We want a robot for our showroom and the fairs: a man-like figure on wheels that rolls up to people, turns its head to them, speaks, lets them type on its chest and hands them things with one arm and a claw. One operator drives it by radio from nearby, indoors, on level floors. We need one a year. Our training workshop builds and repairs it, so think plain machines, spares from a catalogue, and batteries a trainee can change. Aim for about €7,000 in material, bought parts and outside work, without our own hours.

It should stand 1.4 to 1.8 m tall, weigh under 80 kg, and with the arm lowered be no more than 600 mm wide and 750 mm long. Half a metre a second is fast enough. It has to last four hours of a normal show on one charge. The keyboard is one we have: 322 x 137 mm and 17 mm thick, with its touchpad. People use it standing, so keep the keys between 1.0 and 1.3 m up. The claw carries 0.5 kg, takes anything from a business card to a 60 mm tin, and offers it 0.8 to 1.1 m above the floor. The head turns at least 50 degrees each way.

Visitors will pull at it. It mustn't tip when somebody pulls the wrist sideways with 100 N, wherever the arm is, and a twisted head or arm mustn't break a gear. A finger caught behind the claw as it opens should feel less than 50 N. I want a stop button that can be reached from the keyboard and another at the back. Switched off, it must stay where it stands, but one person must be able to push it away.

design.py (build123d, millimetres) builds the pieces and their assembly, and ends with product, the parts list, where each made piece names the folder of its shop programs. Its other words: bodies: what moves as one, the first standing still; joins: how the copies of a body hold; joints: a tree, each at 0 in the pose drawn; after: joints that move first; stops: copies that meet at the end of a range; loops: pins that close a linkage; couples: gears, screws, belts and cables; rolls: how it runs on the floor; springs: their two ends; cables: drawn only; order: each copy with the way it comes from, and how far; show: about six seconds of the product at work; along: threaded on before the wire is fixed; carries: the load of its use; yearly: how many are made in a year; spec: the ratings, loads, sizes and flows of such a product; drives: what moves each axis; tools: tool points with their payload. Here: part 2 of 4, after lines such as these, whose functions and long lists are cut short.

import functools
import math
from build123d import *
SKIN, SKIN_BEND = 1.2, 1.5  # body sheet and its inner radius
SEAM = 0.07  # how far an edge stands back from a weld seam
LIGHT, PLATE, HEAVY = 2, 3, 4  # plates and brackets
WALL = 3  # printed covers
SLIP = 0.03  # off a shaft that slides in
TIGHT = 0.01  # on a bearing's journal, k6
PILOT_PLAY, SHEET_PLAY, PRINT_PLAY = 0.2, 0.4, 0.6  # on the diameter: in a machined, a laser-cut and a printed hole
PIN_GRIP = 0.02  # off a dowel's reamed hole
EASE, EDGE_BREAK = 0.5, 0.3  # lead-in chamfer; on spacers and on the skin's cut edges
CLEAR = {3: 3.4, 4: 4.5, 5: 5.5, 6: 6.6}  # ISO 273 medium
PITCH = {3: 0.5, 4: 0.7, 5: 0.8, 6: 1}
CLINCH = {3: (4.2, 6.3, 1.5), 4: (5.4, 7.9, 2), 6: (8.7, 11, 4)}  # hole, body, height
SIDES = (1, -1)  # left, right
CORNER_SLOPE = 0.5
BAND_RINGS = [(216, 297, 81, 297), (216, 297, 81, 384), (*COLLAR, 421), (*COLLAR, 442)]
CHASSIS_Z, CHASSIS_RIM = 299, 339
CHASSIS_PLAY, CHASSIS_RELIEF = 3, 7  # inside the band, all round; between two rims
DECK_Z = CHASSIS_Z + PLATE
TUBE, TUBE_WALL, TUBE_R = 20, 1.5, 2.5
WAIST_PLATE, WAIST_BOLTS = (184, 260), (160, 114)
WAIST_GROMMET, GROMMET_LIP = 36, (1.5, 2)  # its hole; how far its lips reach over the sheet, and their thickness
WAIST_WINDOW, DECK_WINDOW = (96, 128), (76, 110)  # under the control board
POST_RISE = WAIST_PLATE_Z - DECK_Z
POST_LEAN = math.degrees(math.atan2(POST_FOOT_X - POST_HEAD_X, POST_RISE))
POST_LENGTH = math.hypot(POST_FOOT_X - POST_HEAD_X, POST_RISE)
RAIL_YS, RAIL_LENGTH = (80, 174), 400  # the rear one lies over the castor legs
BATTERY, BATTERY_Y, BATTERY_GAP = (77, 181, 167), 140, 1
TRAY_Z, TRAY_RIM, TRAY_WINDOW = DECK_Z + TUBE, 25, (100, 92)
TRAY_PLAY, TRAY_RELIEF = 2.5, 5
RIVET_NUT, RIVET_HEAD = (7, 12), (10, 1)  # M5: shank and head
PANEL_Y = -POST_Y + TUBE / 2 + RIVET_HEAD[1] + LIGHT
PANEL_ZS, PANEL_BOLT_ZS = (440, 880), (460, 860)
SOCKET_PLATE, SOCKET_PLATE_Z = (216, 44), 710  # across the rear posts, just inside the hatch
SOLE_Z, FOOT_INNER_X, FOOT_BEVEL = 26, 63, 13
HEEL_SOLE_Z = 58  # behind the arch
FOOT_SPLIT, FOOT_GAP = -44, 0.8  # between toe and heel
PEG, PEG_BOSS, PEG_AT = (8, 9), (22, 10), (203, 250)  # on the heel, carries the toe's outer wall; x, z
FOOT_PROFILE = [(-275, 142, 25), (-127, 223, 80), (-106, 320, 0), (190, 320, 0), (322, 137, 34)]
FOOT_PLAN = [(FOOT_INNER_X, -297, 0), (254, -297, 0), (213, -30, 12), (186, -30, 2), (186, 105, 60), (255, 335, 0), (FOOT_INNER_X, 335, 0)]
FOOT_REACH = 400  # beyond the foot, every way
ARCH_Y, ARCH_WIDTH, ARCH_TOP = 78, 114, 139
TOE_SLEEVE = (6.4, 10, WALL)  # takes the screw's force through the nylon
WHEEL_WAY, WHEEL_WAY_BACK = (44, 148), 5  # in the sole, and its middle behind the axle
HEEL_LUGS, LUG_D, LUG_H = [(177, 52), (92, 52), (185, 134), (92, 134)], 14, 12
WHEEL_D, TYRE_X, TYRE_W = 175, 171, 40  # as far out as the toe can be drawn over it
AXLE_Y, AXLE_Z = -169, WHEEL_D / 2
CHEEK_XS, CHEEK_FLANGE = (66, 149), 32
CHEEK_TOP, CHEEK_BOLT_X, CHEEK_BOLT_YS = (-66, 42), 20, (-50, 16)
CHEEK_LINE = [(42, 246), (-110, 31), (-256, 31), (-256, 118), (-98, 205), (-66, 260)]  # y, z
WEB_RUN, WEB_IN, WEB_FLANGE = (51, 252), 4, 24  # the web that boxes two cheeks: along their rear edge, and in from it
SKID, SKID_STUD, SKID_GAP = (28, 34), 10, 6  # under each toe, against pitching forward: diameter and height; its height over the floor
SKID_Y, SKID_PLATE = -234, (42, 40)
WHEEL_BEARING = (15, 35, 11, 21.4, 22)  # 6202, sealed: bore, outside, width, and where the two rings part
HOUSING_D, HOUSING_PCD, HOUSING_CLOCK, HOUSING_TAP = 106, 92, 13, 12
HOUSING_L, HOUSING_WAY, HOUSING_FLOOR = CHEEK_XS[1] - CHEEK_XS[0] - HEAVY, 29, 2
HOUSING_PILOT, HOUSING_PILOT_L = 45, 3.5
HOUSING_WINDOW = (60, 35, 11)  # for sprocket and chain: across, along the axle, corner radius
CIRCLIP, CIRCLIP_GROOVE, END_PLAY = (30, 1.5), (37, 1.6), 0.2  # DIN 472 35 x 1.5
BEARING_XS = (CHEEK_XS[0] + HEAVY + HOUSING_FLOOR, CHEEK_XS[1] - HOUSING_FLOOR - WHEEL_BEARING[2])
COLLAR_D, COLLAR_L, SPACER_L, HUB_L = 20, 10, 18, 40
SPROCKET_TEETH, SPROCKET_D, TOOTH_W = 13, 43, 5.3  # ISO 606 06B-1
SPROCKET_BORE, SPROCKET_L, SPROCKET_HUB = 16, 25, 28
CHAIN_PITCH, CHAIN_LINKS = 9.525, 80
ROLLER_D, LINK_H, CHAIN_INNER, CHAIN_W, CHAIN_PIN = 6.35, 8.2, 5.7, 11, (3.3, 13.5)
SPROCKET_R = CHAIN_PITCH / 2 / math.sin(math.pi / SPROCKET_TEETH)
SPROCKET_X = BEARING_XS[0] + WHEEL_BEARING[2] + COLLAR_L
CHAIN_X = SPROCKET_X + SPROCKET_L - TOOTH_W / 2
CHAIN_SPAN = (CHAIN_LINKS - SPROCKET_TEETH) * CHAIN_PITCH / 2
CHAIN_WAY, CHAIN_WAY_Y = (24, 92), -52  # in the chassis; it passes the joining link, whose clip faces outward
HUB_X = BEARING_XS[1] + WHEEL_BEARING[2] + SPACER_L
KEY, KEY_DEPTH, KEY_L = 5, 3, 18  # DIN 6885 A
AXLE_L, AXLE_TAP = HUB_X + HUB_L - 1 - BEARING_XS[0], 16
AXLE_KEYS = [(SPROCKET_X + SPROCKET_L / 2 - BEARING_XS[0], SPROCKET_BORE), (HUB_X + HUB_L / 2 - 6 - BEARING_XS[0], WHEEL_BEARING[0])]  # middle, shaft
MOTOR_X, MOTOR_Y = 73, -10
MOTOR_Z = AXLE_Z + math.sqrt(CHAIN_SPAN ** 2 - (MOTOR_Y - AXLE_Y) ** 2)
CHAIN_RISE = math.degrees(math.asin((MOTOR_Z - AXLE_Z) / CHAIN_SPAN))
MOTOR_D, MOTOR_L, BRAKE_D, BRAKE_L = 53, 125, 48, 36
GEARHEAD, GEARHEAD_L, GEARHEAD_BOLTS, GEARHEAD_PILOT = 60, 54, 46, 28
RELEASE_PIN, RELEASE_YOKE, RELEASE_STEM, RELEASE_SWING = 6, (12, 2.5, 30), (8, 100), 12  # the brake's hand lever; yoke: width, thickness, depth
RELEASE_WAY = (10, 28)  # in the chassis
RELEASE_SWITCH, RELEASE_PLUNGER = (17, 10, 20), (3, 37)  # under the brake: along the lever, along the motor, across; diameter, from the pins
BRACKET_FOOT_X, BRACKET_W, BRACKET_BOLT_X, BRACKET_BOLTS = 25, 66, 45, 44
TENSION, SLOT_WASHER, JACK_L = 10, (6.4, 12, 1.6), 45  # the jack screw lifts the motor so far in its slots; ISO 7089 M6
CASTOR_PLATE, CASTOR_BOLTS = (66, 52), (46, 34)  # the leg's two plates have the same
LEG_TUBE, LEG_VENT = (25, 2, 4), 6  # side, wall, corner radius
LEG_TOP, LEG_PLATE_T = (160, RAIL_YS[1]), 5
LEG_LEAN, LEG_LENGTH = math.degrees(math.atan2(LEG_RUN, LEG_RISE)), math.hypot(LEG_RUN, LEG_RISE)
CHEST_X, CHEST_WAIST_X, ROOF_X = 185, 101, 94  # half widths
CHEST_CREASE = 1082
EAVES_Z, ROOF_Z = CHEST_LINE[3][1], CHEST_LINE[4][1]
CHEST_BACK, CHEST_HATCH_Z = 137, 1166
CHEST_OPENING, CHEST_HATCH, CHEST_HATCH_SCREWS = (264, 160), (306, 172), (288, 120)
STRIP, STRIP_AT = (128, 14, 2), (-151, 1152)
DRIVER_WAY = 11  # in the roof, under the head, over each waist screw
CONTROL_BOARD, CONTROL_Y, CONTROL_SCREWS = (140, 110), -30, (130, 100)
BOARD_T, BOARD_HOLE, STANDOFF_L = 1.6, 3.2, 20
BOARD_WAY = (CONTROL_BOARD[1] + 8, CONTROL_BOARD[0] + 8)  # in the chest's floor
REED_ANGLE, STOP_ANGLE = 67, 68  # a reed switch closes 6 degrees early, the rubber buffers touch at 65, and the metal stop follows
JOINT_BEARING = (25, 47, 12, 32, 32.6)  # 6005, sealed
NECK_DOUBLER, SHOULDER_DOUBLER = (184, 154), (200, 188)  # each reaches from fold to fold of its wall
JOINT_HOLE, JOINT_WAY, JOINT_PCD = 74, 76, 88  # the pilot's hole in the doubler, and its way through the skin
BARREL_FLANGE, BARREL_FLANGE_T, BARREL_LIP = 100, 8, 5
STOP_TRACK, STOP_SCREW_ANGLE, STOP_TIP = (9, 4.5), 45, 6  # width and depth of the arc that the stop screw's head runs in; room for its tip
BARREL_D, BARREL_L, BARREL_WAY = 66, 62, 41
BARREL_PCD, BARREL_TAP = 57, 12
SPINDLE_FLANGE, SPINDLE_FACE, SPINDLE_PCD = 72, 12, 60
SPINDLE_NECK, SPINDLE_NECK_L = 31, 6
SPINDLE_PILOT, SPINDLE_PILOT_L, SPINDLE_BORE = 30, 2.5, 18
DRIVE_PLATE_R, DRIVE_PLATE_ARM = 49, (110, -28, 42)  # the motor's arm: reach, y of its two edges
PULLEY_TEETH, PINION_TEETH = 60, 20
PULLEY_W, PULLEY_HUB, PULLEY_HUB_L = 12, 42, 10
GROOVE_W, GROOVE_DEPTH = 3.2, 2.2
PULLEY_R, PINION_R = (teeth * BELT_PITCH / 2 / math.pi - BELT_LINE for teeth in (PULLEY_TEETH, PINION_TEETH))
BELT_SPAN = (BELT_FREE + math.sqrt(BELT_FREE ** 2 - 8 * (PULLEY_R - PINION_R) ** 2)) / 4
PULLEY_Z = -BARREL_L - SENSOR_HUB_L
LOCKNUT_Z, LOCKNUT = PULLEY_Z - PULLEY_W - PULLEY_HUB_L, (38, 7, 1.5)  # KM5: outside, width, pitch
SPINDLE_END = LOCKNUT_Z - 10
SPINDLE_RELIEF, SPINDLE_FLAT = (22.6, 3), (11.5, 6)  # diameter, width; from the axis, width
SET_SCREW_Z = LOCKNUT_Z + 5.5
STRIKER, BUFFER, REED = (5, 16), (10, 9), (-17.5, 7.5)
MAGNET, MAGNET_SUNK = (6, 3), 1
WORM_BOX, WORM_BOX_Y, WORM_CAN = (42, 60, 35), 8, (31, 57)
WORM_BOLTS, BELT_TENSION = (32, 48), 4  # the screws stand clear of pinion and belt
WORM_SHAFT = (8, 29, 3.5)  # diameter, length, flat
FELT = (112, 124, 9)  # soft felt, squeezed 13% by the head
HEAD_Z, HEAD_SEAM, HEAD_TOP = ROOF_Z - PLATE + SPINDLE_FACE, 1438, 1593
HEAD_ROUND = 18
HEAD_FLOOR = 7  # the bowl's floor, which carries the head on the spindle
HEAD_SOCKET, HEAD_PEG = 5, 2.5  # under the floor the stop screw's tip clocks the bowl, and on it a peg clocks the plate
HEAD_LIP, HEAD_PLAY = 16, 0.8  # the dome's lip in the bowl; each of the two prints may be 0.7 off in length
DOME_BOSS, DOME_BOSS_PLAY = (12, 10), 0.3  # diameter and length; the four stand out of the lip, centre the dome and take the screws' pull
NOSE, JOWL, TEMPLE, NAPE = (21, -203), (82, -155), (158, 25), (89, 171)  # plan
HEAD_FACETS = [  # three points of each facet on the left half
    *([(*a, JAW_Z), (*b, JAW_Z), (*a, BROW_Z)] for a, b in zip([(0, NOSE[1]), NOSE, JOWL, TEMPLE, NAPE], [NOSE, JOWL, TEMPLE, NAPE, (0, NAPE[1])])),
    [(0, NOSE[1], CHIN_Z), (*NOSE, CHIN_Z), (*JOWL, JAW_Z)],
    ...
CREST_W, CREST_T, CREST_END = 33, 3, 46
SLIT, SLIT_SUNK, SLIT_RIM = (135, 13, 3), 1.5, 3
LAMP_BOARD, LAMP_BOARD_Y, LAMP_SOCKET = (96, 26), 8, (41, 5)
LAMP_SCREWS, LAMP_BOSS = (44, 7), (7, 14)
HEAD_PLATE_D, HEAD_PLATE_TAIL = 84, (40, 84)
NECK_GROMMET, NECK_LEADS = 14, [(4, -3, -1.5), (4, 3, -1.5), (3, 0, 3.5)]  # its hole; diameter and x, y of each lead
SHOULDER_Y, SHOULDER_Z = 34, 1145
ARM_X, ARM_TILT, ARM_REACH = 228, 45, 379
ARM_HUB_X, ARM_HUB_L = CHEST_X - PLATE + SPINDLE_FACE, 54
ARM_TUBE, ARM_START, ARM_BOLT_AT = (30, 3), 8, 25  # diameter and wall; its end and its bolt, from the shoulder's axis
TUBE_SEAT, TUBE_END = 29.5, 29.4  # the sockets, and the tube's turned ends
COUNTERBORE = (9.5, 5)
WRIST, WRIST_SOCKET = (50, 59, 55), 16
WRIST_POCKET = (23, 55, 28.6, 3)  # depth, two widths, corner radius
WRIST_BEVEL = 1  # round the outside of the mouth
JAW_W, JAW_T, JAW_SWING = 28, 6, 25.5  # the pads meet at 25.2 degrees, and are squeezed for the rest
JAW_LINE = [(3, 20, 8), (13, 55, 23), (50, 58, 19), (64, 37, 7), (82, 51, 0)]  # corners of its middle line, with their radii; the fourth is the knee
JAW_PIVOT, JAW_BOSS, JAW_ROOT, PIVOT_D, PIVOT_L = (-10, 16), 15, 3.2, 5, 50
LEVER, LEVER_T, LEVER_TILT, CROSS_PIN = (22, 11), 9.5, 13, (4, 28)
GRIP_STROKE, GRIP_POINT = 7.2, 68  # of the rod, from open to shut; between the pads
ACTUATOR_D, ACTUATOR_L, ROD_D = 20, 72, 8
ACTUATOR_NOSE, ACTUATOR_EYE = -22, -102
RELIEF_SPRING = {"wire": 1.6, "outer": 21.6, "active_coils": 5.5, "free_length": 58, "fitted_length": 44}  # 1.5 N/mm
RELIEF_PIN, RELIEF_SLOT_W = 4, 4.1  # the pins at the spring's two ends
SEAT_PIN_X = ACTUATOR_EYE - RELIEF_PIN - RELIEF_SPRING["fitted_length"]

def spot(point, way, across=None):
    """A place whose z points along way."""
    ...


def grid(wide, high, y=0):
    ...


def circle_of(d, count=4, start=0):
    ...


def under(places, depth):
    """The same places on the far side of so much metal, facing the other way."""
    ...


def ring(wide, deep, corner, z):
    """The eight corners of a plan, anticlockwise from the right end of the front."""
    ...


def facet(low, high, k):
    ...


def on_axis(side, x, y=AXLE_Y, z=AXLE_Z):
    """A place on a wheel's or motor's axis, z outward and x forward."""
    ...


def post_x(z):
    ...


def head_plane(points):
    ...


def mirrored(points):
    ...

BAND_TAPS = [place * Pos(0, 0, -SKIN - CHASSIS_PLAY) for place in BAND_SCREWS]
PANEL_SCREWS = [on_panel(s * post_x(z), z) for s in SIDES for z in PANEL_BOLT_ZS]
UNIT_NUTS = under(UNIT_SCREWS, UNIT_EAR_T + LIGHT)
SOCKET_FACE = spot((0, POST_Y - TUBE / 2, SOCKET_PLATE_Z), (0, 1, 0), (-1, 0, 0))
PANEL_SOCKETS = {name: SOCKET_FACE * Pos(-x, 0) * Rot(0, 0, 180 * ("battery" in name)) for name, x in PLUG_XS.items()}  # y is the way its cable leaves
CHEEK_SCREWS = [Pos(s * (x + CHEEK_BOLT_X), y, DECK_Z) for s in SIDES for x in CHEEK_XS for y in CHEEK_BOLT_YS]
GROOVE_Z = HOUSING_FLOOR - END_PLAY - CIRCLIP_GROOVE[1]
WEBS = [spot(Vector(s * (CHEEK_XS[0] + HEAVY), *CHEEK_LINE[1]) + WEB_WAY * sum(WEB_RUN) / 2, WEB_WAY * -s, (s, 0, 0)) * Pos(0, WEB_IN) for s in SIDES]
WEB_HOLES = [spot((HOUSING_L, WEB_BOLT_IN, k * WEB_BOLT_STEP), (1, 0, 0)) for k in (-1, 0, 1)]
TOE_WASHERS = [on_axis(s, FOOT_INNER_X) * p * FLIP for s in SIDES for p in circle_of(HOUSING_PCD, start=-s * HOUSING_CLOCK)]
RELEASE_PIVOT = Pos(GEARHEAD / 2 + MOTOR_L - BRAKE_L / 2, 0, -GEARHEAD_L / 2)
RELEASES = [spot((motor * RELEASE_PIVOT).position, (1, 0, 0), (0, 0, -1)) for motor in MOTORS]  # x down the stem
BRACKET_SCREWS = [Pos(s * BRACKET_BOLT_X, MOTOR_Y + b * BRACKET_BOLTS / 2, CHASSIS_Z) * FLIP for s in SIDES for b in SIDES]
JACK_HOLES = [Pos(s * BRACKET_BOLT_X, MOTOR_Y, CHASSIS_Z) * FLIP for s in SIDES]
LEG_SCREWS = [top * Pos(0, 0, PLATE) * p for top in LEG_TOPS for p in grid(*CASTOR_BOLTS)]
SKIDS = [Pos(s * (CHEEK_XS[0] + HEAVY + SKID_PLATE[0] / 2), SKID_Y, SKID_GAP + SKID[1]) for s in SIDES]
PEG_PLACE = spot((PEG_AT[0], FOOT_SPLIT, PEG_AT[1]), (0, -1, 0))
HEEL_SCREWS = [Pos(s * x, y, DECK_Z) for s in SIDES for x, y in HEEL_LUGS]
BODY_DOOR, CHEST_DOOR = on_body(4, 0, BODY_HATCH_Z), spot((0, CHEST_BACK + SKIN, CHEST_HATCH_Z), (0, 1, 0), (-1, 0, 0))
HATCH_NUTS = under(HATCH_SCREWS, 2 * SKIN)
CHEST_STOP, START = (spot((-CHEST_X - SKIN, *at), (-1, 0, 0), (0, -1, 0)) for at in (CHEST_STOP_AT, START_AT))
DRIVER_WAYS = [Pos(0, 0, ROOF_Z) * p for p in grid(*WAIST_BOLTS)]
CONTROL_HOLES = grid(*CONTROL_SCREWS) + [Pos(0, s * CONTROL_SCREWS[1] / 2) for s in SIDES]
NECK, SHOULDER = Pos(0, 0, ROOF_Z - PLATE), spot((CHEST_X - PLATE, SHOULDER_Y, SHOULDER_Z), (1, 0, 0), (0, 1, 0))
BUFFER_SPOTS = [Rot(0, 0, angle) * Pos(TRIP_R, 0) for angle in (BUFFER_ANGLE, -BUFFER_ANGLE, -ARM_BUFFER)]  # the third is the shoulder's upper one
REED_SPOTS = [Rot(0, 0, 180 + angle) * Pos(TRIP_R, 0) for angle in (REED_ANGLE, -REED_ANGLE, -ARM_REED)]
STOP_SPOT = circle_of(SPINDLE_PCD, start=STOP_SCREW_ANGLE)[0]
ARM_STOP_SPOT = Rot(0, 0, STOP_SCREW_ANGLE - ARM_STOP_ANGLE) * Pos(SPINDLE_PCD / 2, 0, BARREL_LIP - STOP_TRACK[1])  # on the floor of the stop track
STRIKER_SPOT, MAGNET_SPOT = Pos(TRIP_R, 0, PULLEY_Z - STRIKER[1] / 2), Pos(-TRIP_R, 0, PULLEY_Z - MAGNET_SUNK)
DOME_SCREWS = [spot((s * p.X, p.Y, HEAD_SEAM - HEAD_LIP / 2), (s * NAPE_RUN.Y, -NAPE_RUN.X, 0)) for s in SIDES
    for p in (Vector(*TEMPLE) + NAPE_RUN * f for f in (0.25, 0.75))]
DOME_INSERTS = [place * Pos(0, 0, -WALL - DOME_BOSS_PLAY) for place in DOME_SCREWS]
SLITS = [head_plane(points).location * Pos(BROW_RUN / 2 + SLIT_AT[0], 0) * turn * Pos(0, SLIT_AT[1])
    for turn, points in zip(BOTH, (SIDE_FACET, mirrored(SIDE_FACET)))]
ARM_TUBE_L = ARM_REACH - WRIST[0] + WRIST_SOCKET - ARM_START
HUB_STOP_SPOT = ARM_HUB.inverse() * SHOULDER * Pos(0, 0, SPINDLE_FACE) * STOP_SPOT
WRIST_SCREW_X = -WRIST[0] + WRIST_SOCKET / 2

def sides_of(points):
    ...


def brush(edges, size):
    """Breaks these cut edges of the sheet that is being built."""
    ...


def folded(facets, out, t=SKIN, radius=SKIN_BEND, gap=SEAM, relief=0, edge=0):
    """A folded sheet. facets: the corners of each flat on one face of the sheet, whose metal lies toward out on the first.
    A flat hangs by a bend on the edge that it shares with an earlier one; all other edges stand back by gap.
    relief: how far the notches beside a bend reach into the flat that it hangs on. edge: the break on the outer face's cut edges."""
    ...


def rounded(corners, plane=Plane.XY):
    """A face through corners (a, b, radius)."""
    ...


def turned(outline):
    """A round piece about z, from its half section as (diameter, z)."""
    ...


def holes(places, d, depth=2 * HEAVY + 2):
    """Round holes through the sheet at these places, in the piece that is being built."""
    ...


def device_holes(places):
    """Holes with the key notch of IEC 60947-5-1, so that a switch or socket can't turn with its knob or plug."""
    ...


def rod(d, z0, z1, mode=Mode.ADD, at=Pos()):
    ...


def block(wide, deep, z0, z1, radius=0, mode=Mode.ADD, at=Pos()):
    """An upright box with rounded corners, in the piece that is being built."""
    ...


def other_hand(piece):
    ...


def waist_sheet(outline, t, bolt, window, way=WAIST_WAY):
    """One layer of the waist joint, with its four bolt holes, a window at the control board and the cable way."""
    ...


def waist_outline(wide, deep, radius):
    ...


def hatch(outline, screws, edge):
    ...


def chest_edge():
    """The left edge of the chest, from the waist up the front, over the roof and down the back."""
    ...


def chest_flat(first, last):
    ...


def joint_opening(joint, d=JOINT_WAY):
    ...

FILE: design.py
def make_chest_back(edge=EDGE_BREAK):
    with BuildPart() as panel:
        add(folded([chest_flat(7, 9), chest_flat(6, 7), chest_flat(5, 6)], (0, 1, 0), edge=edge))
        block(*CHEST_OPENING, -2 * SKIN, SKIN, 4, Mode.SUBTRACT, CHEST_DOOR)
        brush(panel.edges(Select.LAST), edge)
        holes(HATCH_NUTS[4:], CLINCH[4][0])
        joint_opening(NECK)
        holes(DRIVER_WAYS, DRIVER_WAY)
    return panel.part


def chest_side(edge):
    corners = chest_edge()
    return folded([[corners[k] for k in flat] for flat in ((2, 3, 4, 7, 8), (0, 1, 2, 8, 9), (4, 5, 6, 7))], (1, 0, 0), edge=edge)


def make_left_chest_side(edge=EDGE_BREAK):
    with BuildPart() as panel:
        add(chest_side(edge))
        joint_opening(SHOULDER)
    return panel.part


def make_right_chest_side(edge=EDGE_BREAK):
    with BuildPart() as panel:
        add(other_hand(chest_side(edge)))
        device_holes([CHEST_STOP, START])
    return panel.part


def make_chest_floor():
    return waist_sheet(waist_outline(CHEST_WAIST_X - SEAM, CHEST_BACK - SEAM, 1), LIGHT, CLEAR[6], BOARD_WAY, WAIST_GROMMET)


def doubler(size, y):
    with BuildPart() as plate:
        block(*size, 0, PLATE, 12, at=Pos(0, y))
        joint_opening(Pos(), JOINT_HOLE)
    return plate.part


def make_neck_doubler():
    with BuildPart() as plate:
        add(doubler(NECK_DOUBLER, 0))
        holes(grid(*WAIST_BOLTS), DRIVER_WAY)
    return plate.part


def make_shoulder_doubler():
    return doubler(SHOULDER_DOUBLER, (CHEST_CREASE + EAVES_Z) / 2 - SHOULDER_Z)


def make_chest_hatch(edge=EDGE_BREAK):
    return hatch(waist_outline(CHEST_HATCH[0] / 2, CHEST_HATCH[1] / 2, 8), CHEST_HATCH_SCREWS, edge)


def make_chest_strip():
    with BuildPart() as strip:
        block(STRIP[0], STRIP[1], 0, STRIP[2], 3)
    return strip.part


def foot_skin(inset):
    """The left foot as a solid, so much inside its skin."""
    with BuildSketch(Plane.YZ) as profile:
        add(rounded([(FOOT_PROFILE[0][0], 0, 0), *FOOT_PROFILE, (FOOT_PROFILE[-1][0], 0, 0)]))
        offset(amount=-inset, kind=Kind.INTERSECTION)
    with BuildSketch() as plan:
        add(rounded(FOOT_PLAN))
        offset(amount=-inset, kind=Kind.INTERSECTION)
    with BuildPart() as foot:
        extrude(profile.sketch, FOOT_REACH)
        extrude(plan.sketch, FOOT_REACH, mode=Mode.INTERSECT)
        wrap = [face for face in foot.faces() if abs(face.normal_at().X) < 1e-6 and face.bounding_box().size.X > 80]
        chamfer([edge for face in wrap for edge in face.edges() if edge.bounding_box().size.Z > 1], FOOT_BEVEL - inset / 2)
    return foot.part


def arch(grow):
    with BuildSketch(Plane.YZ) as opening:
        with Locations((ARCH_Y, 0)):
            SlotOverall(2 * (ARCH_TOP + grow), ARCH_WIDTH + 2 * grow, rotation=90)
    return opening.sketch


@functools.cache
def foot_shell():
    """A sole before the arch and a bulkhead over it keep fingers and dirt from the chain; behind them, the castor swings free."""
    with BuildPart() as hollow:
        add(foot_skin(WALL))
        extrude(arch(WALL), FOOT_REACH, mode=Mode.SUBTRACT)
        block(2 * FOOT_REACH, FOOT_REACH, 0, SOLE_Z + WALL, mode=Mode.SUBTRACT, at=Pos(0, ARCH_Y - FOOT_REACH / 2))
        block(2 * FOOT_REACH, LIGHT, 0, CHASSIS_Z, mode=Mode.SUBTRACT, at=Pos(0, ARCH_Y))
        rod(PEG_BOSS[0], -PEG_BOSS[1], PEG_BOSS[1], Mode.SUBTRACT, PEG_PLACE)
    with BuildPart() as foot:
        add(foot_skin(0))
        extrude(arch(0), FOOT_REACH, mode=Mode.SUBTRACT)
        add(hollow.part, mode=Mode.SUBTRACT)
        block(2 * FOOT_REACH, FOOT_REACH, 0, HEEL_SOLE_Z, mode=Mode.SUBTRACT, at=Pos(0, ARCH_Y + FOOT_REACH / 2))
        split(bisect_by=Plane.XY.offset(SOLE_Z), keep=Keep.TOP)
        split(bisect_by=Plane.XY.offset(CHASSIS_Z), keep=Keep.BOTTOM)
    return foot.part


@functools.cache
def make_left_toe():
    with BuildPart() as toe:
        add(foot_shell())
        split(bisect_by=Plane.XZ.offset(-FOOT_SPLIT + FOOT_GAP / 2), keep=Keep.TOP)
        split(bisect_by=Plane.XY.offset(BAND_RINGS[0][3] - FOOT_GAP), keep=Keep.BOTTOM)
        holes(TOE_WASHERS[:4], TOE_SLEEVE[1] + 2 * PRINT_PLAY)
        rod(PEG[0] + 2 * PRINT_PLAY, 0, 2 * PEG_BOSS[1], Mode.SUBTRACT, PEG_PLACE)
        block(*WHEEL_WAY, SOLE_Z, SOLE_Z + WALL, 4, Mode.SUBTRACT, Pos(TYRE_X + TYRE_W / 2, AXLE_Y + WHEEL_WAY_BACK))
        rod(SKID[0] + 2 * LIGHT, -SKID[1], 0, Mode.SUBTRACT, SKIDS[0])
    return toe.part


def make_right_toe():
    return other_hand(make_left_toe())


@functools.cache
def make_left_heel():
    with BuildPart() as heel:
        add(foot_shell())
        split(bisect_by=Plane.XZ.offset(-FOOT_SPLIT - FOOT_GAP / 2), keep=Keep.BOTTOM)
        add(PEG_PLACE * turned([(0, -FOOT_GAP), (PEG[0], -FOOT_GAP), (PEG[0], PEG[1] - 2), (PEG[0] - 3, PEG[1]), (0, PEG[1])]))
        for x, y in HEEL_LUGS[1::2]:  # the inner lugs reach out from under the battery tray
            reach = x - FOOT_INNER_X - WALL / 2
            block(reach, LUG_D, CHASSIS_Z - LUG_H, CHASSIS_Z, at=Pos(x - reach / 2, y))
        for x, y in HEEL_LUGS:
            rod(LUG_D, CHASSIS_Z - LUG_H, CHASSIS_Z, at=Pos(x, y))
            rod(6, CHASSIS_Z - LUG_H, CHASSIS_Z, Mode.SUBTRACT, Pos(x, y))
    return heel.part


def make_right_heel():
    return other_hand(make_left_heel())


@functools.cache
def head_skin(grow=0.0):
    with BuildPart() as head:
        block(460, 460, HEAD_Z + HEAD_ROUND, HEAD_TOP - HEAD_ROUND)
        for points in HEAD_FACETS:
            for half in (points, mirrored(points))[:1 if points[0][0] == 0 or points[1][0] == 0 else 2]:
                split(bisect_by=head_plane(half).offset(-HEAD_ROUND), keep=Keep.BOTTOM)
        offset(amount=HEAD_ROUND + grow, kind=Kind.ARC)
    return head.part


def head_rim(inset, z):
    """The head's plan at the seam, so much inside its skin."""
    plan = [(*p, HEAD_ROUND) for p in (NOSE, JOWL, TEMPLE, NAPE)]
    with BuildSketch() as rim:
        add(rounded(plan + mirrored(plan)[::-1]))
        offset(amount=-inset)
    return Pos(0, 0, z) * rim.sketch


def make_head_bowl():
    seat, peg = Pos(0, 0, HEAD_Z), CLEAR[5] - PRINT_PLAY
    with BuildPart() as bowl:
        add(head_skin())
        add(head_skin(-WALL).split(Plane.XY.offset(HEAD_Z + HEAD_FLOOR), Keep.TOP), mode=Mode.SUBTRACT)
        split(bisect_by=Plane.XY.offset(HEAD_SEAM), keep=Keep.BOTTOM)
        holes([seat], SPINDLE_PILOT + PRINT_PLAY, 3 * HEAD_FLOOR)
        holes([seat * p for p in circle_of(SPINDLE_PCD)], CLEAR[5], 3 * HEAD_FLOOR)
        rod(CLEAR[5], 0, HEAD_SOCKET, Mode.SUBTRACT, seat * STOP_SPOT)
        add(seat * STOP_SPOT * Pos(0, 0, HEAD_FLOOR) * turned([(0, 0), (peg, 0), (peg, HEAD_PEG - EASE), (peg - 2 * EASE, HEAD_PEG), (0, HEAD_PEG)]))
        holes(DOME_SCREWS, CLEAR[4])
    return bowl.part


def make_head_dome():
    ledge, (boss_d, boss_l) = HEAD_SEAM + WALL, DOME_BOSS
    with BuildPart() as dome:
        add(head_skin())
        split(bisect_by=Plane.XY.offset(HEAD_SEAM), keep=Keep.TOP)
        add(head_skin(-WALL).split(Plane.XY.offset(ledge), Keep.TOP), mode=Mode.SUBTRACT)
        extrude(head_rim(WALL + HEAD_PLAY, HEAD_SEAM), -HEAD_LIP)  # lip inside the bowl
        chamfer(dome.faces().sort_by(Axis.Z)[0].edges(), 1)
        extrude(head_rim(2 * WALL + HEAD_PLAY, ledge + EASE), -2 * HEAD_LIP, mode=Mode.SUBTRACT)
        for place in DOME_INSERTS:
            add(place * turned([(0, -boss_l), (boss_d, -boss_l), (boss_d, -1), (boss_d - 2, 0), (0, 0)]))
            rod(5, -boss_l, 1, Mode.SUBTRACT, place)
        for slit in SLITS:
            block(SLIT[0] + PRINT_PLAY, SLIT[1] + PRINT_PLAY, -SLIT_SUNK, 1, 4, Mode.SUBTRACT, slit)
            for s in SIDES:  # posts of the lamp board
                post = slit * Pos(s * LAMP_SCREWS[0] / 2, LAMP_BOARD_Y + LAMP_SCREWS[1])
                rod(LAMP_BOSS[0], -LAMP_BOSS[1], -WALL + 1, at=post)
                rod(2.3, -LAMP_BOSS[1], -WALL - 1, Mode.SUBTRACT, post)
            block(SLIT[0] - 2 * SLIT_RIM, SLIT[1] - 2 * SLIT_RIM, -WALL - 1, 0, 2, Mode.SUBTRACT, slit)
    return dome.part


def make_crest():
    with BuildPart() as crest:
        add(head_skin(CREST_T))
        with BuildSketch(Plane.XZ.offset(-CREST_END)):
            with Locations((0, HEAD_SEAM + 1)):
                SlotOverall(200, CREST_W, rotation=90, align=(Align.MIN, Align.CENTER))
        extrude(amount=280, mode=Mode.INTERSECT)
        add(head_skin(), mode=Mode.SUBTRACT)
    return crest.part


def make_slit_window():
    with BuildPart() as window:
        block(SLIT[0], SLIT[1], 0, SLIT[2], 4)
    return window.part


# ---- Frame
def chassis_pan():
    wide, deep, corner, _ = BAND_RINGS[0]
    corner -= CHASSIS_PLAY * (1 + CORNER_SLOPE - math.hypot(1, CORNER_SLOPE)) / CORNER_SLOPE  # the same play at the corner facets
    low, high = (ring(wide - CHASSIS_PLAY, deep - CHASSIS_PLAY, corner, z) for z in (CHASSIS_Z, CHASSIS_RIM + CHASSIS_RELIEF))
    with BuildPart() as pan:
        add(folded([low, *(facet(low, high, k) for k in range(8))], (0, 0, 1), PLATE, PLATE, CHASSIS_RELIEF, PLATE / 2))
        holes(CHEEK_SCREWS + LEG_SCREWS + BRACKET_SCREWS + JACK_HOLES, CLEAR[6])
        holes(HEEL_SCREWS, CLEAR[5])
        with BuildSketch(Plane.XY.offset(CHASSIS_Z)):
            with Locations(*((s * CHAIN_X, CHAIN_WAY_Y) for s in SIDES)):
                RectangleRounded(*CHAIN_WAY, 4)
            with Locations(*((p.position.X, p.position.Y - RELEASE_WAY[1] / 2 + RELEASE_WAY[0] / 2 + 1) for p in RELEASES)):
                RectangleRounded(*RELEASE_WAY, 4)
        extrude(amount=PLATE, mode=Mode.SUBTRACT)
    return pan.part


def make_chassis():
    with BuildPart() as chassis:
        add(chassis_pan())
        holes(BAND_TAPS, 4)  # spotted through the band's holes at the trial fit, then drilled and tapped
    return chassis.part


def square_tube(z0, z1, side=TUBE, wall=TUBE_WALL, radius=TUBE_R):
    block(side, side, z0, z1, radius)
    block(side - 2 * wall, side - 2 * wall, z0, z1, radius - wall, Mode.SUBTRACT)


def leaning_tube(length, lean, *section):
    """A square tube whose ends are level once it leans so far."""
    level = Vector(math.sin(math.radians(lean)), 0, math.cos(math.radians(lean)))
    with BuildPart() as tube:
        square_tube(-TUBE, length + TUBE, *section)
        split(bisect_by=Plane((0, 0, 0), z_dir=level), keep=Keep.TOP)
        split(bisect_by=Plane((0, 0, length), z_dir=level), keep=Keep.BOTTOM)
    return tube.part


def post_holes():
    """The electronics panel's bolt holes along a post."""
    return [(z - DECK_Z) * POST_LENGTH / POST_RISE for z in PANEL_BOLT_ZS]


def make_post():
    with BuildPart() as post:
        add(leaning_tube(POST_LENGTH, POST_LEAN))
        holes([spot((0, 0, z), (0, 1, 0)) for z in post_holes()], RIVET_NUT[0], 2 * TUBE)
    return post.part


def make_rail():
    with BuildPart() as rail:
        square_tube(-RAIL_LENGTH / 2, RAIL_LENGTH / 2)
    return rail.part


def make_waist_plate():
    return waist_sheet(waist_outline(WAIST_PLATE[0] / 2, WAIST_PLATE[1] / 2, 4), PLATE, CLINCH[6][0], WAIST_WINDOW)


def make_socket_plate():
    with BuildPart() as plate:
        block(*SOCKET_PLATE, -LIGHT, 0, 4)
        device_holes([SOCKET_FACE.inverse() * place for place in PANEL_SOCKETS.values()])
    return plate.part


def tray_size():
    return BATTERY[0] + BATTERY_GAP / 2 + TRAY_PLAY + LIGHT, BATTERY[1] / 2 + TRAY_PLAY + LIGHT


def make_battery_tray():
    wide, deep = tray_size()
    low, high = ([(a * wide, b * deep, z) for a, b in ((-1, -1), (1, -1), (1, 1), (-1, 1))] for z in (0, TRAY_RIM + TRAY_RELIEF))
    with BuildPart() as tray:
        add(folded([low, *([low[k - 1], low[k], high[k], high[k - 1]] for k in range(4))], (0, 0, 1), LIGHT, LIGHT, TRAY_RELIEF, LIGHT / 2))
        block(*TRAY_WINDOW, 0, LIGHT, 12, Mode.SUBTRACT)
    return tray.part


def make_electronics_panel():
    edge = [(post_x(z) + TUBE / 2, z, 4) for z in PANEL_ZS]
    with BuildPart() as panel:
        extrude(rounded(edge + mirrored(edge)[::-1], Plane.XZ.offset(-PANEL_Y)), LIGHT)
        holes(PANEL_SCREWS, CLEAR[5])
        holes(UNIT_NUTS, CLINCH[4][0])
    return panel.part


# ---- Wheel drives
@functools.cache
def make_left_cheek():
    front, back = ((0, y, CHASSIS_Z) for y in CHEEK_TOP)
    web = [front, back, *((0, y, z) for y, z in CHEEK_LINE)]
    flange = [front, back, (CHEEK_FLANGE, *back[1:]), (CHEEK_FLANGE, *front[1:])]
    with BuildPart() as cheek:
        add(folded([web, flange], (1, 0, 0), HEAVY, HEAVY, 0))
        fillet([edge for edge in cheek.edges().filter_by(Axis.X) if edge.center().Z < CHASSIS_Z - 3 * HEAVY], 12)
        holes([on_axis(1, 0)], HOUSING_PILOT)
        holes([on_axis(1, 0) * p for p in circle_of(HOUSING_PCD, start=-HOUSING_CLOCK)], CLEAR[6])
        holes([Pos(-CHEEK_XS[1], 0) * WEBS[0] * p for p in WEB_HOLES], CLEAR[6])
        holes([Pos(CHEEK_BOLT_X, y, CHASSIS_Z) for y in CHEEK_BOLT_YS], CLINCH[6][0])
    return cheek.part


def make_right_cheek():
    return other_hand(make_left_cheek())


def make_cheek_web():
    """Welded to the inner cheek, with the bearing housing as the jig, and screwed to the outer one."""
    half = (WEB_RUN[1] - WEB_RUN[0]) / 2
    root, fold, edge = ([(x, y, s * half) for s in SIDES] for x, y in ((0, 0), (HOUSING_L, 0), (HOUSING_L, WEB_FLANGE)))
    with BuildPart() as web:
        add(folded([root + fold[::-1], fold + edge[::-1]], (0, 1, 0), LIGHT, LIGHT))
        holes(WEB_HOLES, CLINCH[6][0])
    return web.part


def make_skid_plate():
    with BuildPart() as plate:
        block(*SKID_PLATE, 0, HEAVY, 1)
        holes([Pos()], CLINCH[6][0])
    return plate.part


HOUSING_ENDS = [
    [(HOUSING_PILOT - SHEET_PLAY - 2 * EASE, z + s * HOUSING_PILOT_L), (HOUSING_PILOT - SHEET_PLAY, z + s * (HOUSING_PILOT_L - EASE)),
     (HOUSING_PILOT - SHEET_PLAY, z), (HOUSING_D - 2 * EASE, z), (HOUSING_D, z - s * EASE)] for z, s in ((0, -1), (HOUSING_L, 1))]
HOUSING_BORE = [(WHEEL_BEARING[1] + 2 * EASE, -HOUSING_PILOT_L), (WHEEL_BEARING[1], EASE - HOUSING_PILOT_L), (WHEEL_BEARING[1], HOUSING_L - HOUSING_FLOOR),
    (HOUSING_WAY, HOUSING_L - HOUSING_FLOOR), (HOUSING_WAY, HOUSING_L + HOUSING_PILOT_L)]
WINDOW_PLANE = Plane((0, 0, HOUSING_L / 2), (0, 1, 0), (1, 0, 0))


def housing_taps(side):
    inner = circle_of(HOUSING_PCD, start=-side * (HOUSING_CLOCK + CHAIN_RISE))
    return under(inner, 0) + [Pos(0, 0, HOUSING_L) * p for p in inner]


def bearing_housing(side):
    """One bore, 35 H7, for both 6202: the outer one stops on its floor, the inner one on a circlip. It ties the two cheeks together."""
    with BuildPart() as housing:
        add(turned(HOUSING_ENDS[0] + HOUSING_ENDS[1][::-1] + HOUSING_BORE[::-1]))
        rod(CIRCLIP_GROOVE[0], GROOVE_Z, GROOVE_Z + CIRCLIP_GROOVE[1], Mode.SUBTRACT)
        block(*HOUSING_WINDOW[:2], -HOUSING_D, HOUSING_D, HOUSING_WINDOW[2], Mode.SUBTRACT, WINDOW_PLANE.location)
        for place in housing_taps(side):
            rod(6, -HOUSING_TAP, 0, Mode.SUBTRACT, place)
            rod(5, -HOUSING_TAP - 3 * PITCH[6], 0, Mode.SUBTRACT, place)
    return housing.part


def make_left_bearing_housing():
    return bearing_housing(1)


def make_right_bearing_housing():
    return bearing_housing(-1)

JOURNAL, COLLAR_END, OUTER_SEAT_END = WHEEL_BEARING[0] + TIGHT, SPROCKET_X - BEARING_XS[0], BEARING_XS[1] + WHEEL_BEARING[2] - BEARING_XS[0]
WHEEL_SEAT, SPROCKET_SEAT = WHEEL_BEARING[0] - SLIP, SPROCKET_BORE - SLIP
AXLE_LONG_END = [
    (WHEEL_SEAT - 2 * EASE, AXLE_L), (WHEEL_SEAT, AXLE_L - EASE), (WHEEL_SEAT, OUTER_SEAT_END + 2),
    (JOURNAL, OUTER_SEAT_END + 1), (JOURNAL, COLLAR_END + SPROCKET_L - 1),
    (SPROCKET_SEAT, COLLAR_END + SPROCKET_L - 2), (SPROCKET_SEAT, COLLAR_END), (COLLAR_D, COLLAR_END)]
AXLE_SHORT_END = [(JOURNAL - 2 * EASE, 0), (JOURNAL, EASE), (JOURNAL, WHEEL_BEARING[2]), (COLLAR_D, WHEEL_BEARING[2])]


def keyseat(z, d):
    """A seat for a DIN 6885 A key on the +x side of a shaft."""
    with BuildSketch(Plane.YZ.offset(d / 2 - KEY_DEPTH)) as seat:
        with Locations((0, z)):
            SlotOverall(KEY_L, KEY, rotation=90)
    extrude(seat.sketch, KEY, mode=Mode.SUBTRACT)


def make_axle():
    with BuildPart() as axle:  # journals 15 k6
        add(turned([(0, AXLE_L), *AXLE_LONG_END, *AXLE_SHORT_END[::-1], (0, 0)]))
        for z, d in AXLE_KEYS:
            keyseat(z, d)
        rod(6, AXLE_L - AXLE_TAP, AXLE_L, Mode.SUBTRACT)
        rod(5, AXLE_L - AXLE_TAP - 4, AXLE_L, Mode.SUBTRACT)
    return axle.part


def sleeve(bore, outside, length):
    with BuildPart() as tube:
        rod(outside, 0, length)
        rod(bore, 0, length, Mode.SUBTRACT)
        chamfer(tube.edges().filter_by(GeomType.CIRCLE), EDGE_BREAK)
    return tube.part


AXLE_SPACER = (WHEEL_BEARING[0] + PILOT_PLAY, COLLAR_D + 1, SPACER_L)


def make_axle_spacer():
    return sleeve(*AXLE_SPACER)


def make_motor_bracket():
    face = MOTOR_X + HEAVY
    edge = [(face, s * BRACKET_W / 2, DECK_Z) for s in SIDES]
    upright = edge + [(face, y, MOTOR_Z + (BRACKET_W + TENSION) / 2) for _, y, _ in edge[::-1]]
    foot = edge + [(BRACKET_FOOT_X, y, DECK_Z) for _, y, _ in edge[::-1]]
    with BuildPart() as bracket:
        add(folded([upright, foot], (-1, 0, 0), HEAVY, HEAVY, 0))
        fillet(bracket.edges().filter_by(Axis.X).group_by(Axis.Z)[-1] + bracket.edges().filter_by(Axis.Z).group_by(Axis.X)[0], 6)
        with BuildSketch(Plane(on_axis(1, face, 0, MOTOR_Z))):
            SlotCenterToCenter(TENSION, GEARHEAD_PILOT + SHEET_PLAY, rotation=90)
            with Locations(*grid(GEARHEAD_BOLTS, GEARHEAD_BOLTS)):
                SlotCenterToCenter(TENSION, CLEAR[6], rotation=90)
        extrude(amount=-HEAVY, mode=Mode.SUBTRACT)
        holes([Pos(BRACKET_BOLT_X, k * BRACKET_BOLTS / 2, DECK_Z) for k in (-1, 0, 1)], CLINCH[6][0])
    return bracket.part


def make_castor_leg():
    return leaning_tube(LEG_LENGTH, LEG_LEAN, *LEG_TUBE)


def make_leg_plate():
    with BuildPart() as plate:
        block(*CASTOR_PLATE, 0, LEG_PLATE_T, 5)
        holes(grid(*CASTOR_BOLTS), CLINCH[6][0], 3 * LEG_PLATE_T)
        holes([Pos()], LEG_VENT, 3 * LEG_PLATE_T)
    return plate.part


# ---- Joint unit
BARREL_BODY = [(BARREL_D - 2 * EASE, -BARREL_L), (BARREL_D, EASE - BARREL_L), (BARREL_D, -BARREL_FLANGE_T),
    (BARREL_FLANGE - 2 * EASE, -BARREL_FLANGE_T), (BARREL_FLANGE, EASE - BARREL_FLANGE_T)]
BARREL_FACE = [(JOINT_HOLE - SHEET_PLAY - 2 * EASE, BARREL_LIP), (JOINT_HOLE - SHEET_PLAY, BARREL_LIP - EASE), (JOINT_HOLE - SHEET_PLAY, 0),
    (BARREL_FLANGE - 2 * EASE, 0), (BARREL_FLANGE, -EASE)]
BARREL_BORE = [(JOINT_BEARING[1] + 2 * EASE, -BARREL_L), (JOINT_BEARING[1], EASE - BARREL_L), (JOINT_BEARING[1], 0), (BARREL_WAY, 0),
    (BARREL_WAY, BARREL_LIP)]


def stop_track():
    """The arc whose ends stop the joint when a hand forces it past its buffers. The arm's rise ends sooner, at a screw in the arc."""
    with BuildSketch() as track:
        SlotArc(CenterArc((0, 0), SPINDLE_PCD / 2, STOP_SCREW_ANGLE - STOP_ANGLE, 2 * STOP_ANGLE, mode=Mode.PRIVATE), STOP_TRACK[0])
    return track.sketch


def make_joint_housing():
    with BuildPart() as barrel:  # seats 47 H7 for two 6005
        add(turned(BARREL_BODY + BARREL_FACE[::-1] + BARREL_BORE[::-1]))
        extrude(Pos(0, 0, BARREL_LIP) * stop_track(), STOP_TRACK[1], dir=(0, 0, -1), mode=Mode.SUBTRACT)
        holes(circle_of(JOINT_PCD, start=45), 5, 3 * BARREL_FLANGE_T)
        for place in circle_of(BARREL_PCD):
            rod(4, -BARREL_L, BARREL_TAP - BARREL_L, Mode.SUBTRACT, place)
            rod(3.3, -BARREL_L, BARREL_TAP + 3 - BARREL_L, Mode.SUBTRACT, place)
        rod(4, -BARREL_FLANGE_T, 1, Mode.SUBTRACT, ARM_STOP_SPOT)  # used in the shoulder only
        rod(3.3, -BARREL_FLANGE_T - 2, 0, Mode.SUBTRACT, ARM_STOP_SPOT)
    return barrel.part


SHANK, SPINDLE_TIP = JOINT_BEARING[0], SPINDLE_FACE + SPINDLE_PILOT_L
SPINDLE_SHANK = [
    (SHANK - 2, SPINDLE_END), (SHANK - SLIP, SPINDLE_END + 1), (SHANK - SLIP, -BARREL_L - 2),
    (SHANK + TIGHT, -BARREL_L - 1), (SHANK + TIGHT, 0), (SPINDLE_NECK, 0),
    (SPINDLE_NECK, SPINDLE_NECK_L), (SPINDLE_FLANGE - 2 * EASE, SPINDLE_NECK_L), (SPINDLE_FLANGE, SPINDLE_NECK_L + EASE)]
SPINDLE_HEAD = [(SPINDLE_PILOT - SLIP - 2 * EASE, SPINDLE_TIP), (SPINDLE_PILOT - SLIP, SPINDLE_TIP - EASE), (SPINDLE_PILOT - SLIP, SPINDLE_FACE),
    (SPINDLE_FLANGE - 2 * EASE, SPINDLE_FACE), (SPINDLE_FLANGE, SPINDLE_FACE - EASE)]
RELIEF_Z = LOCKNUT_Z
SPINDLE_HOLES = [Pos(0, 0, SPINDLE_FACE) * p for p in [*circle_of(SPINDLE_PCD), STOP_SPOT]]
FLAT_Z = RELIEF_Z + SPINDLE_RELIEF[1] + SPINDLE_FLAT[1] / 2


def make_spindle():
    with BuildPart() as spindle:  # journals 25 k6, thread M25 x 1.5 for a KM5
        add(turned([*SPINDLE_SHANK, *SPINDLE_HEAD[::-1], (SPINDLE_BORE + 2 * EASE, SPINDLE_TIP), (SPINDLE_BORE, SPINDLE_TIP - EASE),
            (SPINDLE_BORE, SPINDLE_END + EASE), (SPINDLE_BORE + 2 * EASE, SPINDLE_END)]))
        add(turned([(SPINDLE_RELIEF[0], RELIEF_Z), (SHANK + 1, RELIEF_Z), (SHANK + 1, RELIEF_Z + SPINDLE_RELIEF[1]),
            (SPINDLE_RELIEF[0], RELIEF_Z + SPINDLE_RELIEF[1])]), mode=Mode.SUBTRACT)
        block(4, SHANK, FLAT_Z - SPINDLE_FLAT[1] / 2, FLAT_Z + SPINDLE_FLAT[1] / 2, 0, Mode.SUBTRACT, Pos(SPINDLE_FLAT[0] + 2, 0))
        holes(SPINDLE_HOLES, 5, 2 * SPINDLE_FACE)
    return spindle.part


BEARING_SPACER = (SHANK + PILOT_PLAY, SPINDLE_NECK, BARREL_L - 2 * JOINT_BEARING[2])


def make_bearing_spacer():
    return sleeve(*BEARING_SPACER)


OUTER_SPACER = (BARREL_WAY + 1, JOINT_BEARING[1] - PILOT_PLAY, BEARING_SPACER[2])


def make_outer_spacer():
    return sleeve(*OUTER_SPACER)


def make_drive_plate():
    reach, low, high = DRIVE_PLATE_ARM
    with BuildPart() as plate:
        with BuildSketch():
            Circle(DRIVE_PLATE_R)
            add(rounded([(-reach, low, 6), (0, low, 0), (0, high, 0), (-reach, high, 6)]))
            Circle(BARREL_WAY / 2, mode=Mode.SUBTRACT)
            with Locations((-BELT_SPAN, 0)):
                SlotCenterToCenter(BELT_TENSION, WORM_SHAFT[0] + 6, mode=Mode.SUBTRACT)
                with Locations(*grid(*WORM_BOLTS, WORM_BOX_Y)):
                    SlotCenterToCenter(BELT_TENSION, CLEAR[4], mode=Mode.SUBTRACT)
        extrude(amount=PLATE)
        holes(circle_of(BARREL_PCD), CLEAR[4])
        holes(BUFFER_SPOTS, 4)
        holes(REED_SPOTS, 6)
    return plate.part


PULLEY_OUTSIDE = [(PULLEY_HUB - 2 * EASE, LOCKNUT_Z), (PULLEY_HUB, LOCKNUT_Z + EASE), (PULLEY_HUB, PULLEY_Z - PULLEY_W),
    (2 * PULLEY_R, PULLEY_Z - PULLEY_W)]
PULLEY_BORE, MAGNET_SEAT = [(SHANK + 2 * EASE, LOCKNUT_Z), (SHANK, LOCKNUT_Z + EASE), (SHANK, PULLEY_Z)], MAGNET[0] + 0.1


def belt_grooves(radius, teeth, z0, z1):
    """The round-bottomed grooves of an HTD 5M pulley."""
    with BuildSketch(Plane.XY.offset(z0)) as grooves:
        with PolarLocations(radius - GROOVE_DEPTH + GROOVE_W, teeth):
            SlotOverall(2 * GROOVE_W, GROOVE_W)
    extrude(grooves.sketch, z1 - z0, mode=Mode.SUBTRACT)


def make_joint_pulley():
    with BuildPart() as pulley:
        add(turned([*PULLEY_OUTSIDE, (2 * PULLEY_R, PULLEY_Z), (SHANK + 2 * EASE, PULLEY_Z), (SHANK, PULLEY_Z - EASE), *PULLEY_BORE[1::-1]]))
        belt_grooves(PULLEY_R, PULLEY_TEETH, PULLEY_Z - PULLEY_W, PULLEY_Z)
        rod(5, 0, PULLEY_HUB, Mode.SUBTRACT, spot((0, 0, SET_SCREW_Z), (1, 0, 0)))
        holes([STRIKER_SPOT], STRIKER[0] - PIN_GRIP, 2 * PULLEY_W)
        rod(MAGNET_SEAT, 0, MAGNET[1], Mode.SUBTRACT, MAGNET_SPOT)
    return pulley.part


def make_felt_ring():
    with BuildPart() as felt:
        rod(FELT[1], 0, FELT[2])
        rod(FELT[0], 0, FELT[2], Mode.SUBTRACT)
    return felt.part


def make_head_plate():
    with BuildPart() as plate:
        rod(HEAD_PLATE_D, 0, PLATE)
        block(*HEAD_PLATE_TAIL, 0, PLATE, 5, at=Pos(0, HEAD_PLATE_TAIL[1] / 2))
        holes([Pos()], NECK_GROMMET)
        holes([*circle_of(SPINDLE_PCD), STOP_SPOT], CLEAR[5])
    return plate.part


# ---- Arm and claw
HUB_OUTSIDE = [(SPINDLE_FLANGE - 4, ARM_HUB_L), (SPINDLE_FLANGE, ARM_HUB_L - 2), (SPINDLE_FLANGE, 0)]
HUB_AXIS_Z, HUB_RECESS = ARM_X - ARM_HUB_X, SPINDLE_PILOT_L + EASE
HUB_WAY_L = HUB_AXIS_Z + SPINDLE_BORE / 2
TUBE_WAY = 16


def make_arm_hub():
    along_arm = spot((0, 0, HUB_AXIS_Z), (1, 0, 0))
    with BuildPart() as hub:
        add(turned([(0, ARM_HUB_L), *HUB_OUTSIDE, (SPINDLE_PILOT + 2 * EASE, 0), (SPINDLE_PILOT, EASE), (SPINDLE_PILOT, HUB_RECESS),
            (SPINDLE_BORE, HUB_RECESS), (SPINDLE_BORE, HUB_WAY_L), (0, HUB_WAY_L)]))
        rod(TUBE_SEAT, ARM_START, SPINDLE_FLANGE, Mode.SUBTRACT, along_arm)
        rod(TUBE_WAY, 0, ARM_START, Mode.SUBTRACT, along_arm)
        for place in circle_of(SPINDLE_PCD, start=45):
            rod(CLEAR[5], 0, ARM_HUB_L, Mode.SUBTRACT, place)
            rod(COUNTERBORE[0], ARM_HUB_L - COUNTERBORE[1], ARM_HUB_L, Mode.SUBTRACT, place)
        rod(CLEAR[5], 0, STOP_TIP, Mode.SUBTRACT, HUB_STOP_SPOT)  # the stop screw's tip clocks the arm
        rod(CLEAR[4], HUB_AXIS_Z, ARM_HUB_L, Mode.SUBTRACT, Pos(ARM_BOLT_AT, 0))
        rod(4, 0, HUB_AXIS_Z, Mode.SUBTRACT, Pos(ARM_BOLT_AT, 0))
    return hub.part


TUBE_BOLT_HOLE, TUBE_PIN_HOLE = (4.2, ARM_BOLT_AT - ARM_START), (RELIEF_PIN - PIN_GRIP, ARM_REACH + SEAT_PIN_X - ARM_START)  # diameter, z
TUBE_SLOT = Plane((0, 0, ARM_REACH + ACTUATOR_EYE - GRIP_STROKE / 2 - ARM_START), (0, 0, 1), (1, 0, 0))
TUBE_HUB_END, TUBE_WRIST_END = (
    [(TUBE_END - 2 * EASE, z), (TUBE_END, z + s * EASE), (TUBE_END, z + s * seat), (ARM_TUBE[0], z + s * (seat + 1))]
    for z, s, seat in ((0, 1, SPINDLE_FLANGE / 2 - ARM_START), (ARM_TUBE_L, -1, WRIST_SOCKET)))


def relief_slot():
    with BuildSketch(TUBE_SLOT) as slot:
        SlotOverall(GRIP_STROKE + RELIEF_PIN, RELIEF_SLOT_W)
    return slot.sketch


def make_relief_spring():
    with BuildPart() as spring:
        rod(RELIEF_SPRING["outer"], 0, RELIEF_SPRING["fitted_length"])
        rod(RELIEF_SPRING["outer"] - 2 * RELIEF_SPRING["wire"], 0, RELIEF_SPRING["fitted_length"], Mode.SUBTRACT)
    return spring.part


def make_arm_tube():
    with BuildPart() as tube:
        add(turned([(0, 0), *TUBE_HUB_END, *TUBE_WRIST_END[::-1], (0, ARM_TUBE_L)]))
        rod(ARM_TUBE[0] - 2 * ARM_TUBE[1], 0, ARM_TUBE_L, Mode.SUBTRACT)
        for d, z in (TUBE_BOLT_HOLE, TUBE_PIN_HOLE):
            holes([spot((0, 0, z), (1, 0, 0))], d, 2 * ARM_TUBE[0])
        extrude(relief_slot(), ARM_TUBE[0], both=True, mode=Mode.SUBTRACT)
    return tube.part


def make_wrist_block():
    along = Plane.YZ.location
    with BuildPart() as wrist:
        block(WRIST[1], WRIST[2], -WRIST[0], 0, at=along)
        chamfer(wrist.faces().sort_by(Axis.X)[-1].edges(), WRIST_BEVEL)
        block(WRIST_POCKET[1], WRIST_POCKET[2], -WRIST_POCKET[0], 0, WRIST_POCKET[3], Mode.SUBTRACT, along)
        rod(TUBE_SEAT, -WRIST[0], WRIST_SOCKET - WRIST[0], Mode.SUBTRACT, along)
        rod(ACTUATOR_D + PILOT_PLAY, -WRIST[0], 0, Mode.SUBTRACT, along)
        holes([Pos(JAW_PIVOT[0], s * JAW_PIVOT[1]) for s in SIDES], PIVOT_D - PIN_GRIP, 2 * WRIST[2])
        for way in ((0, 0, 1), (0, -1, 0)):
            rod(5, 0, WRIST[1], Mode.SUBTRACT, spot((WRIST_SCREW_X, 0, 0), way))
    return wrist.part


def jaw_outline(with_lever):
    """A jaw as it stands open: a curved finger on a boss, and the lever that the cross pin drives."""
    with BuildSketch() as outline:
        with BuildLine():
            FilletPolyline([JAW_PIVOT, *(p[:2] for p in JAW_LINE)], radius=[p[2] for p in JAW_LINE[:-1]])
            offset(amount=JAW_T / 2)
        make_face()
        with Locations(JAW_PIVOT):
            Circle(JAW_BOSS / 2)
            if with_lever:
                Rectangle(*LEVER, rotation=LEVER_TILT - 90, align=(Align.MIN, Align.CENTER))
        on_boss = [v for v in outline.vertices() if abs(math.dist((v.X, v.Y), JAW_PIVOT) - JAW_BOSS / 2) < 0.01]
        fillet([v for v in on_boss if v.X > JAW_PIVOT[0] - JAW_BOSS / 2 + 0.1 and abs(v.Y - JAW_PIVOT[1]) > 0.01], JAW_ROOT)
    return outline.sketch


LEVER_FRAME = Pos(JAW_PIVOT) * Rot(0, 0, LEVER_TILT - 90)
SLOT_FROM, SLOT_W, PIVOT_BORE = JAW_PIVOT[1] - 1, CROSS_PIN[0] + 0.1, PIVOT_D + 0.05


def make_jaw():
    with BuildPart() as jaw:
        extrude(jaw_outline(False), JAW_W / 2, both=True)
        extrude(Pos(0, 0, JAW_W / 2) * jaw_outline(True), -LEVER_T)
        with BuildSketch(Plane(LEVER_FRAME)):
            with Locations((SLOT_FROM + LEVER[0] / 2, 0)):
                SlotCenterToCenter(LEVER[0], SLOT_W)
        extrude(amount=JAW_W, mode=Mode.SUBTRACT)
        holes([Pos(JAW_PIVOT)], PIVOT_BORE, 2 * JAW_W)
    return jaw.part


# ---- Circuit boards, bare
def make_control_board():
    with BuildPart() as board:
        block(*CONTROL_BOARD, 0, BOARD_T, 3)
        holes(CONTROL_HOLES, BOARD_HOLE)
    return board.part


def make_lamp_board():
    with BuildPart() as board:
        block(*LAMP_BOARD, 0, BOARD_T, 2)
        holes([Pos(s * LAMP_SCREWS[0] / 2, LAMP_SCREWS[1]) for s in SIDES], BOARD_HOLE)
    return board.part


# ---- Bought units, by their outsides
def keyed_bore(d, length):
    rod(d, 0, length, Mode.SUBTRACT)
    block(KEY + 0.6, KEY, 0, length, 0, Mode.SUBTRACT, Pos(d / 2 - KEY_DEPTH + KEY / 2, 0))


def make_tyre():
    with BuildPart() as tyre:
        rod(WHEEL_D, TYRE_X - HUB_X, TYRE_X - HUB_X + TYRE_W)
        fillet(tyre.edges().filter_by(GeomType.CIRCLE), 6)
        rod(WHEEL_D - 30, 0, 2 * TYRE_W, Mode.SUBTRACT)
    return tyre.part


def make_wheel_hub():
    rim, a, b = WHEEL_D - 30, TYRE_X - HUB_X, TYRE_X - HUB_X + TYRE_W
    with BuildPart() as hub:
        add(turned([(0, 0), (36, 0), (36, a + 17), (rim - 8, a + 17), (rim - 8, a), (rim, a), (rim, b), (rim - 8, b), (rim - 8, b - 17), (36, b - 17),
            (36, HUB_L), (0, HUB_L)]))
        keyed_bore(WHEEL_BEARING[0], HUB_L)
        holes(circle_of(88, 6), 26, 3 * HUB_L)
    return hub.part


def make_sprocket():
    with BuildPart() as sprocket:
        with BuildSketch(Plane.XY.offset(SPROCKET_L - TOOTH_W)):
            Circle(SPROCKET_D / 2)
            with PolarLocations(SPROCKET_R, SPROCKET_TEETH):
                Circle(ROLLER_D / 2 + 0.05, mode=Mode.SUBTRACT)
                Polygon((-1.5, -2.8), (3, -4.6), (3, 4.6), (-1.5, 2.8), align=None, mode=Mode.SUBTRACT)
        extrude(amount=TOOTH_W)
        rod(SPROCKET_HUB, 0, SPROCKET_L)
        keyed_bore(SPROCKET_BORE, SPROCKET_L)
    return sprocket.part


def make_chain():
    path = SlotCenterToCenter(CHAIN_SPAN, 2 * SPROCKET_R).moved(Pos(CHAIN_SPAN / 2, 0)).wire()
    pins = [path @ (k / CHAIN_LINKS) for k in range(CHAIN_LINKS)]
    plate = (CHAIN_W - CHAIN_INNER) / 4
    with BuildPart() as chain:
        for layer in (0, 1):
            with BuildSketch() as links:
                for a, b in sides_of(pins)[layer::2]:
                    SlotCenterPoint((a + b) / 2, b, LINK_H - layer * 0.6)
            for s in SIDES:
                extrude(Pos(0, 0, s * (CHAIN_INNER / 2 + layer * plate)) * links.sketch, plate, dir=(0, 0, s))
        with Locations(*(p + Vector(0, 0, s * (CHAIN_PIN[1] / 2 - plate)) for p in pins for s in SIDES)):
            Cylinder(CHAIN_PIN[0] / 2, 2 * plate)
        with Locations(*(p for p in pins if SPROCKET_R * 0.7 < p.X < CHAIN_SPAN - SPROCKET_R * 0.7)):  # the rollers on the sprockets are left out
            Cylinder(ROLLER_D / 2, CHAIN_INNER)
    return chain.part


def make_wheel_motor():
    along = spot((0, 0, -GEARHEAD_L / 2), (1, 0, 0))
    with BuildPart() as case:
        block(GEARHEAD, GEARHEAD, -GEARHEAD_L, 0, 6)
        rod(GEARHEAD_PILOT, 0, 3)
        rod(MOTOR_D, 0, GEARHEAD / 2 + MOTOR_L - BRAKE_L, at=along)
        rod(BRAKE_D, 0, GEARHEAD / 2 + MOTOR_L, at=along)
        rod(RELEASE_PIN, -BRAKE_D / 2 - 4, BRAKE_D / 2 + 4, at=RELEASE_PIVOT)
        rod(14, 0, GEARHEAD / 2 + MOTOR_L + 8, at=along)  # socket
        rod(COLLAR_D + 0.1, -20, 3, Mode.SUBTRACT)
        holes(grid(GEARHEAD_BOLTS, GEARHEAD_BOLTS), 6, 24)
    return case.part


def make_brake_lever():
    """A stirrup on the brake's two pins. Pulled forward it lifts the brake, stays there past its centre, and leaves its switch."""
    (wide, t, deep), (stem, length) = RELEASE_YOKE, RELEASE_STEM
    inside = BRAKE_D / 2 + 0.2
    with BuildPart() as lever:
        block(deep + t + wide / 2, wide, -inside - t, inside + t, at=Pos((deep + t - wide / 2) / 2, 0))
        block(2 * deep, wide, -inside, inside, mode=Mode.SUBTRACT)
        holes([Pos()], RELEASE_PIN + 0.1, 2 * BRAKE_D)
        rod(stem, deep, length, at=Plane.YZ.location)
    return lever.part


def make_release_switch():
    """Under the brake. The lever's stem holds its plunger in, and its contact shut, only while the brake is free to close."""
    (long, thick, wide), (d, down) = RELEASE_SWITCH, RELEASE_PLUNGER
    with BuildPart() as switch:
        block(long, thick, -wide / 2, wide / 2, at=Pos((BRAKE_D + long) / 2, (BRAKE_L - thick) / 2))
        rod(d, RELEASE_STEM[0] / 2, BRAKE_L / 2, at=spot((down, 0, 0), (0, 1, 0)))
    return switch.part


def make_skid():
    d, high = SKID
    with BuildPart() as skid:
        rod(d, -high, 0)
        fillet(skid.faces().sort_by(Axis.Z)[0].edges(), 10)
        rod(6, 0, SKID_STUD)
    return skid.part
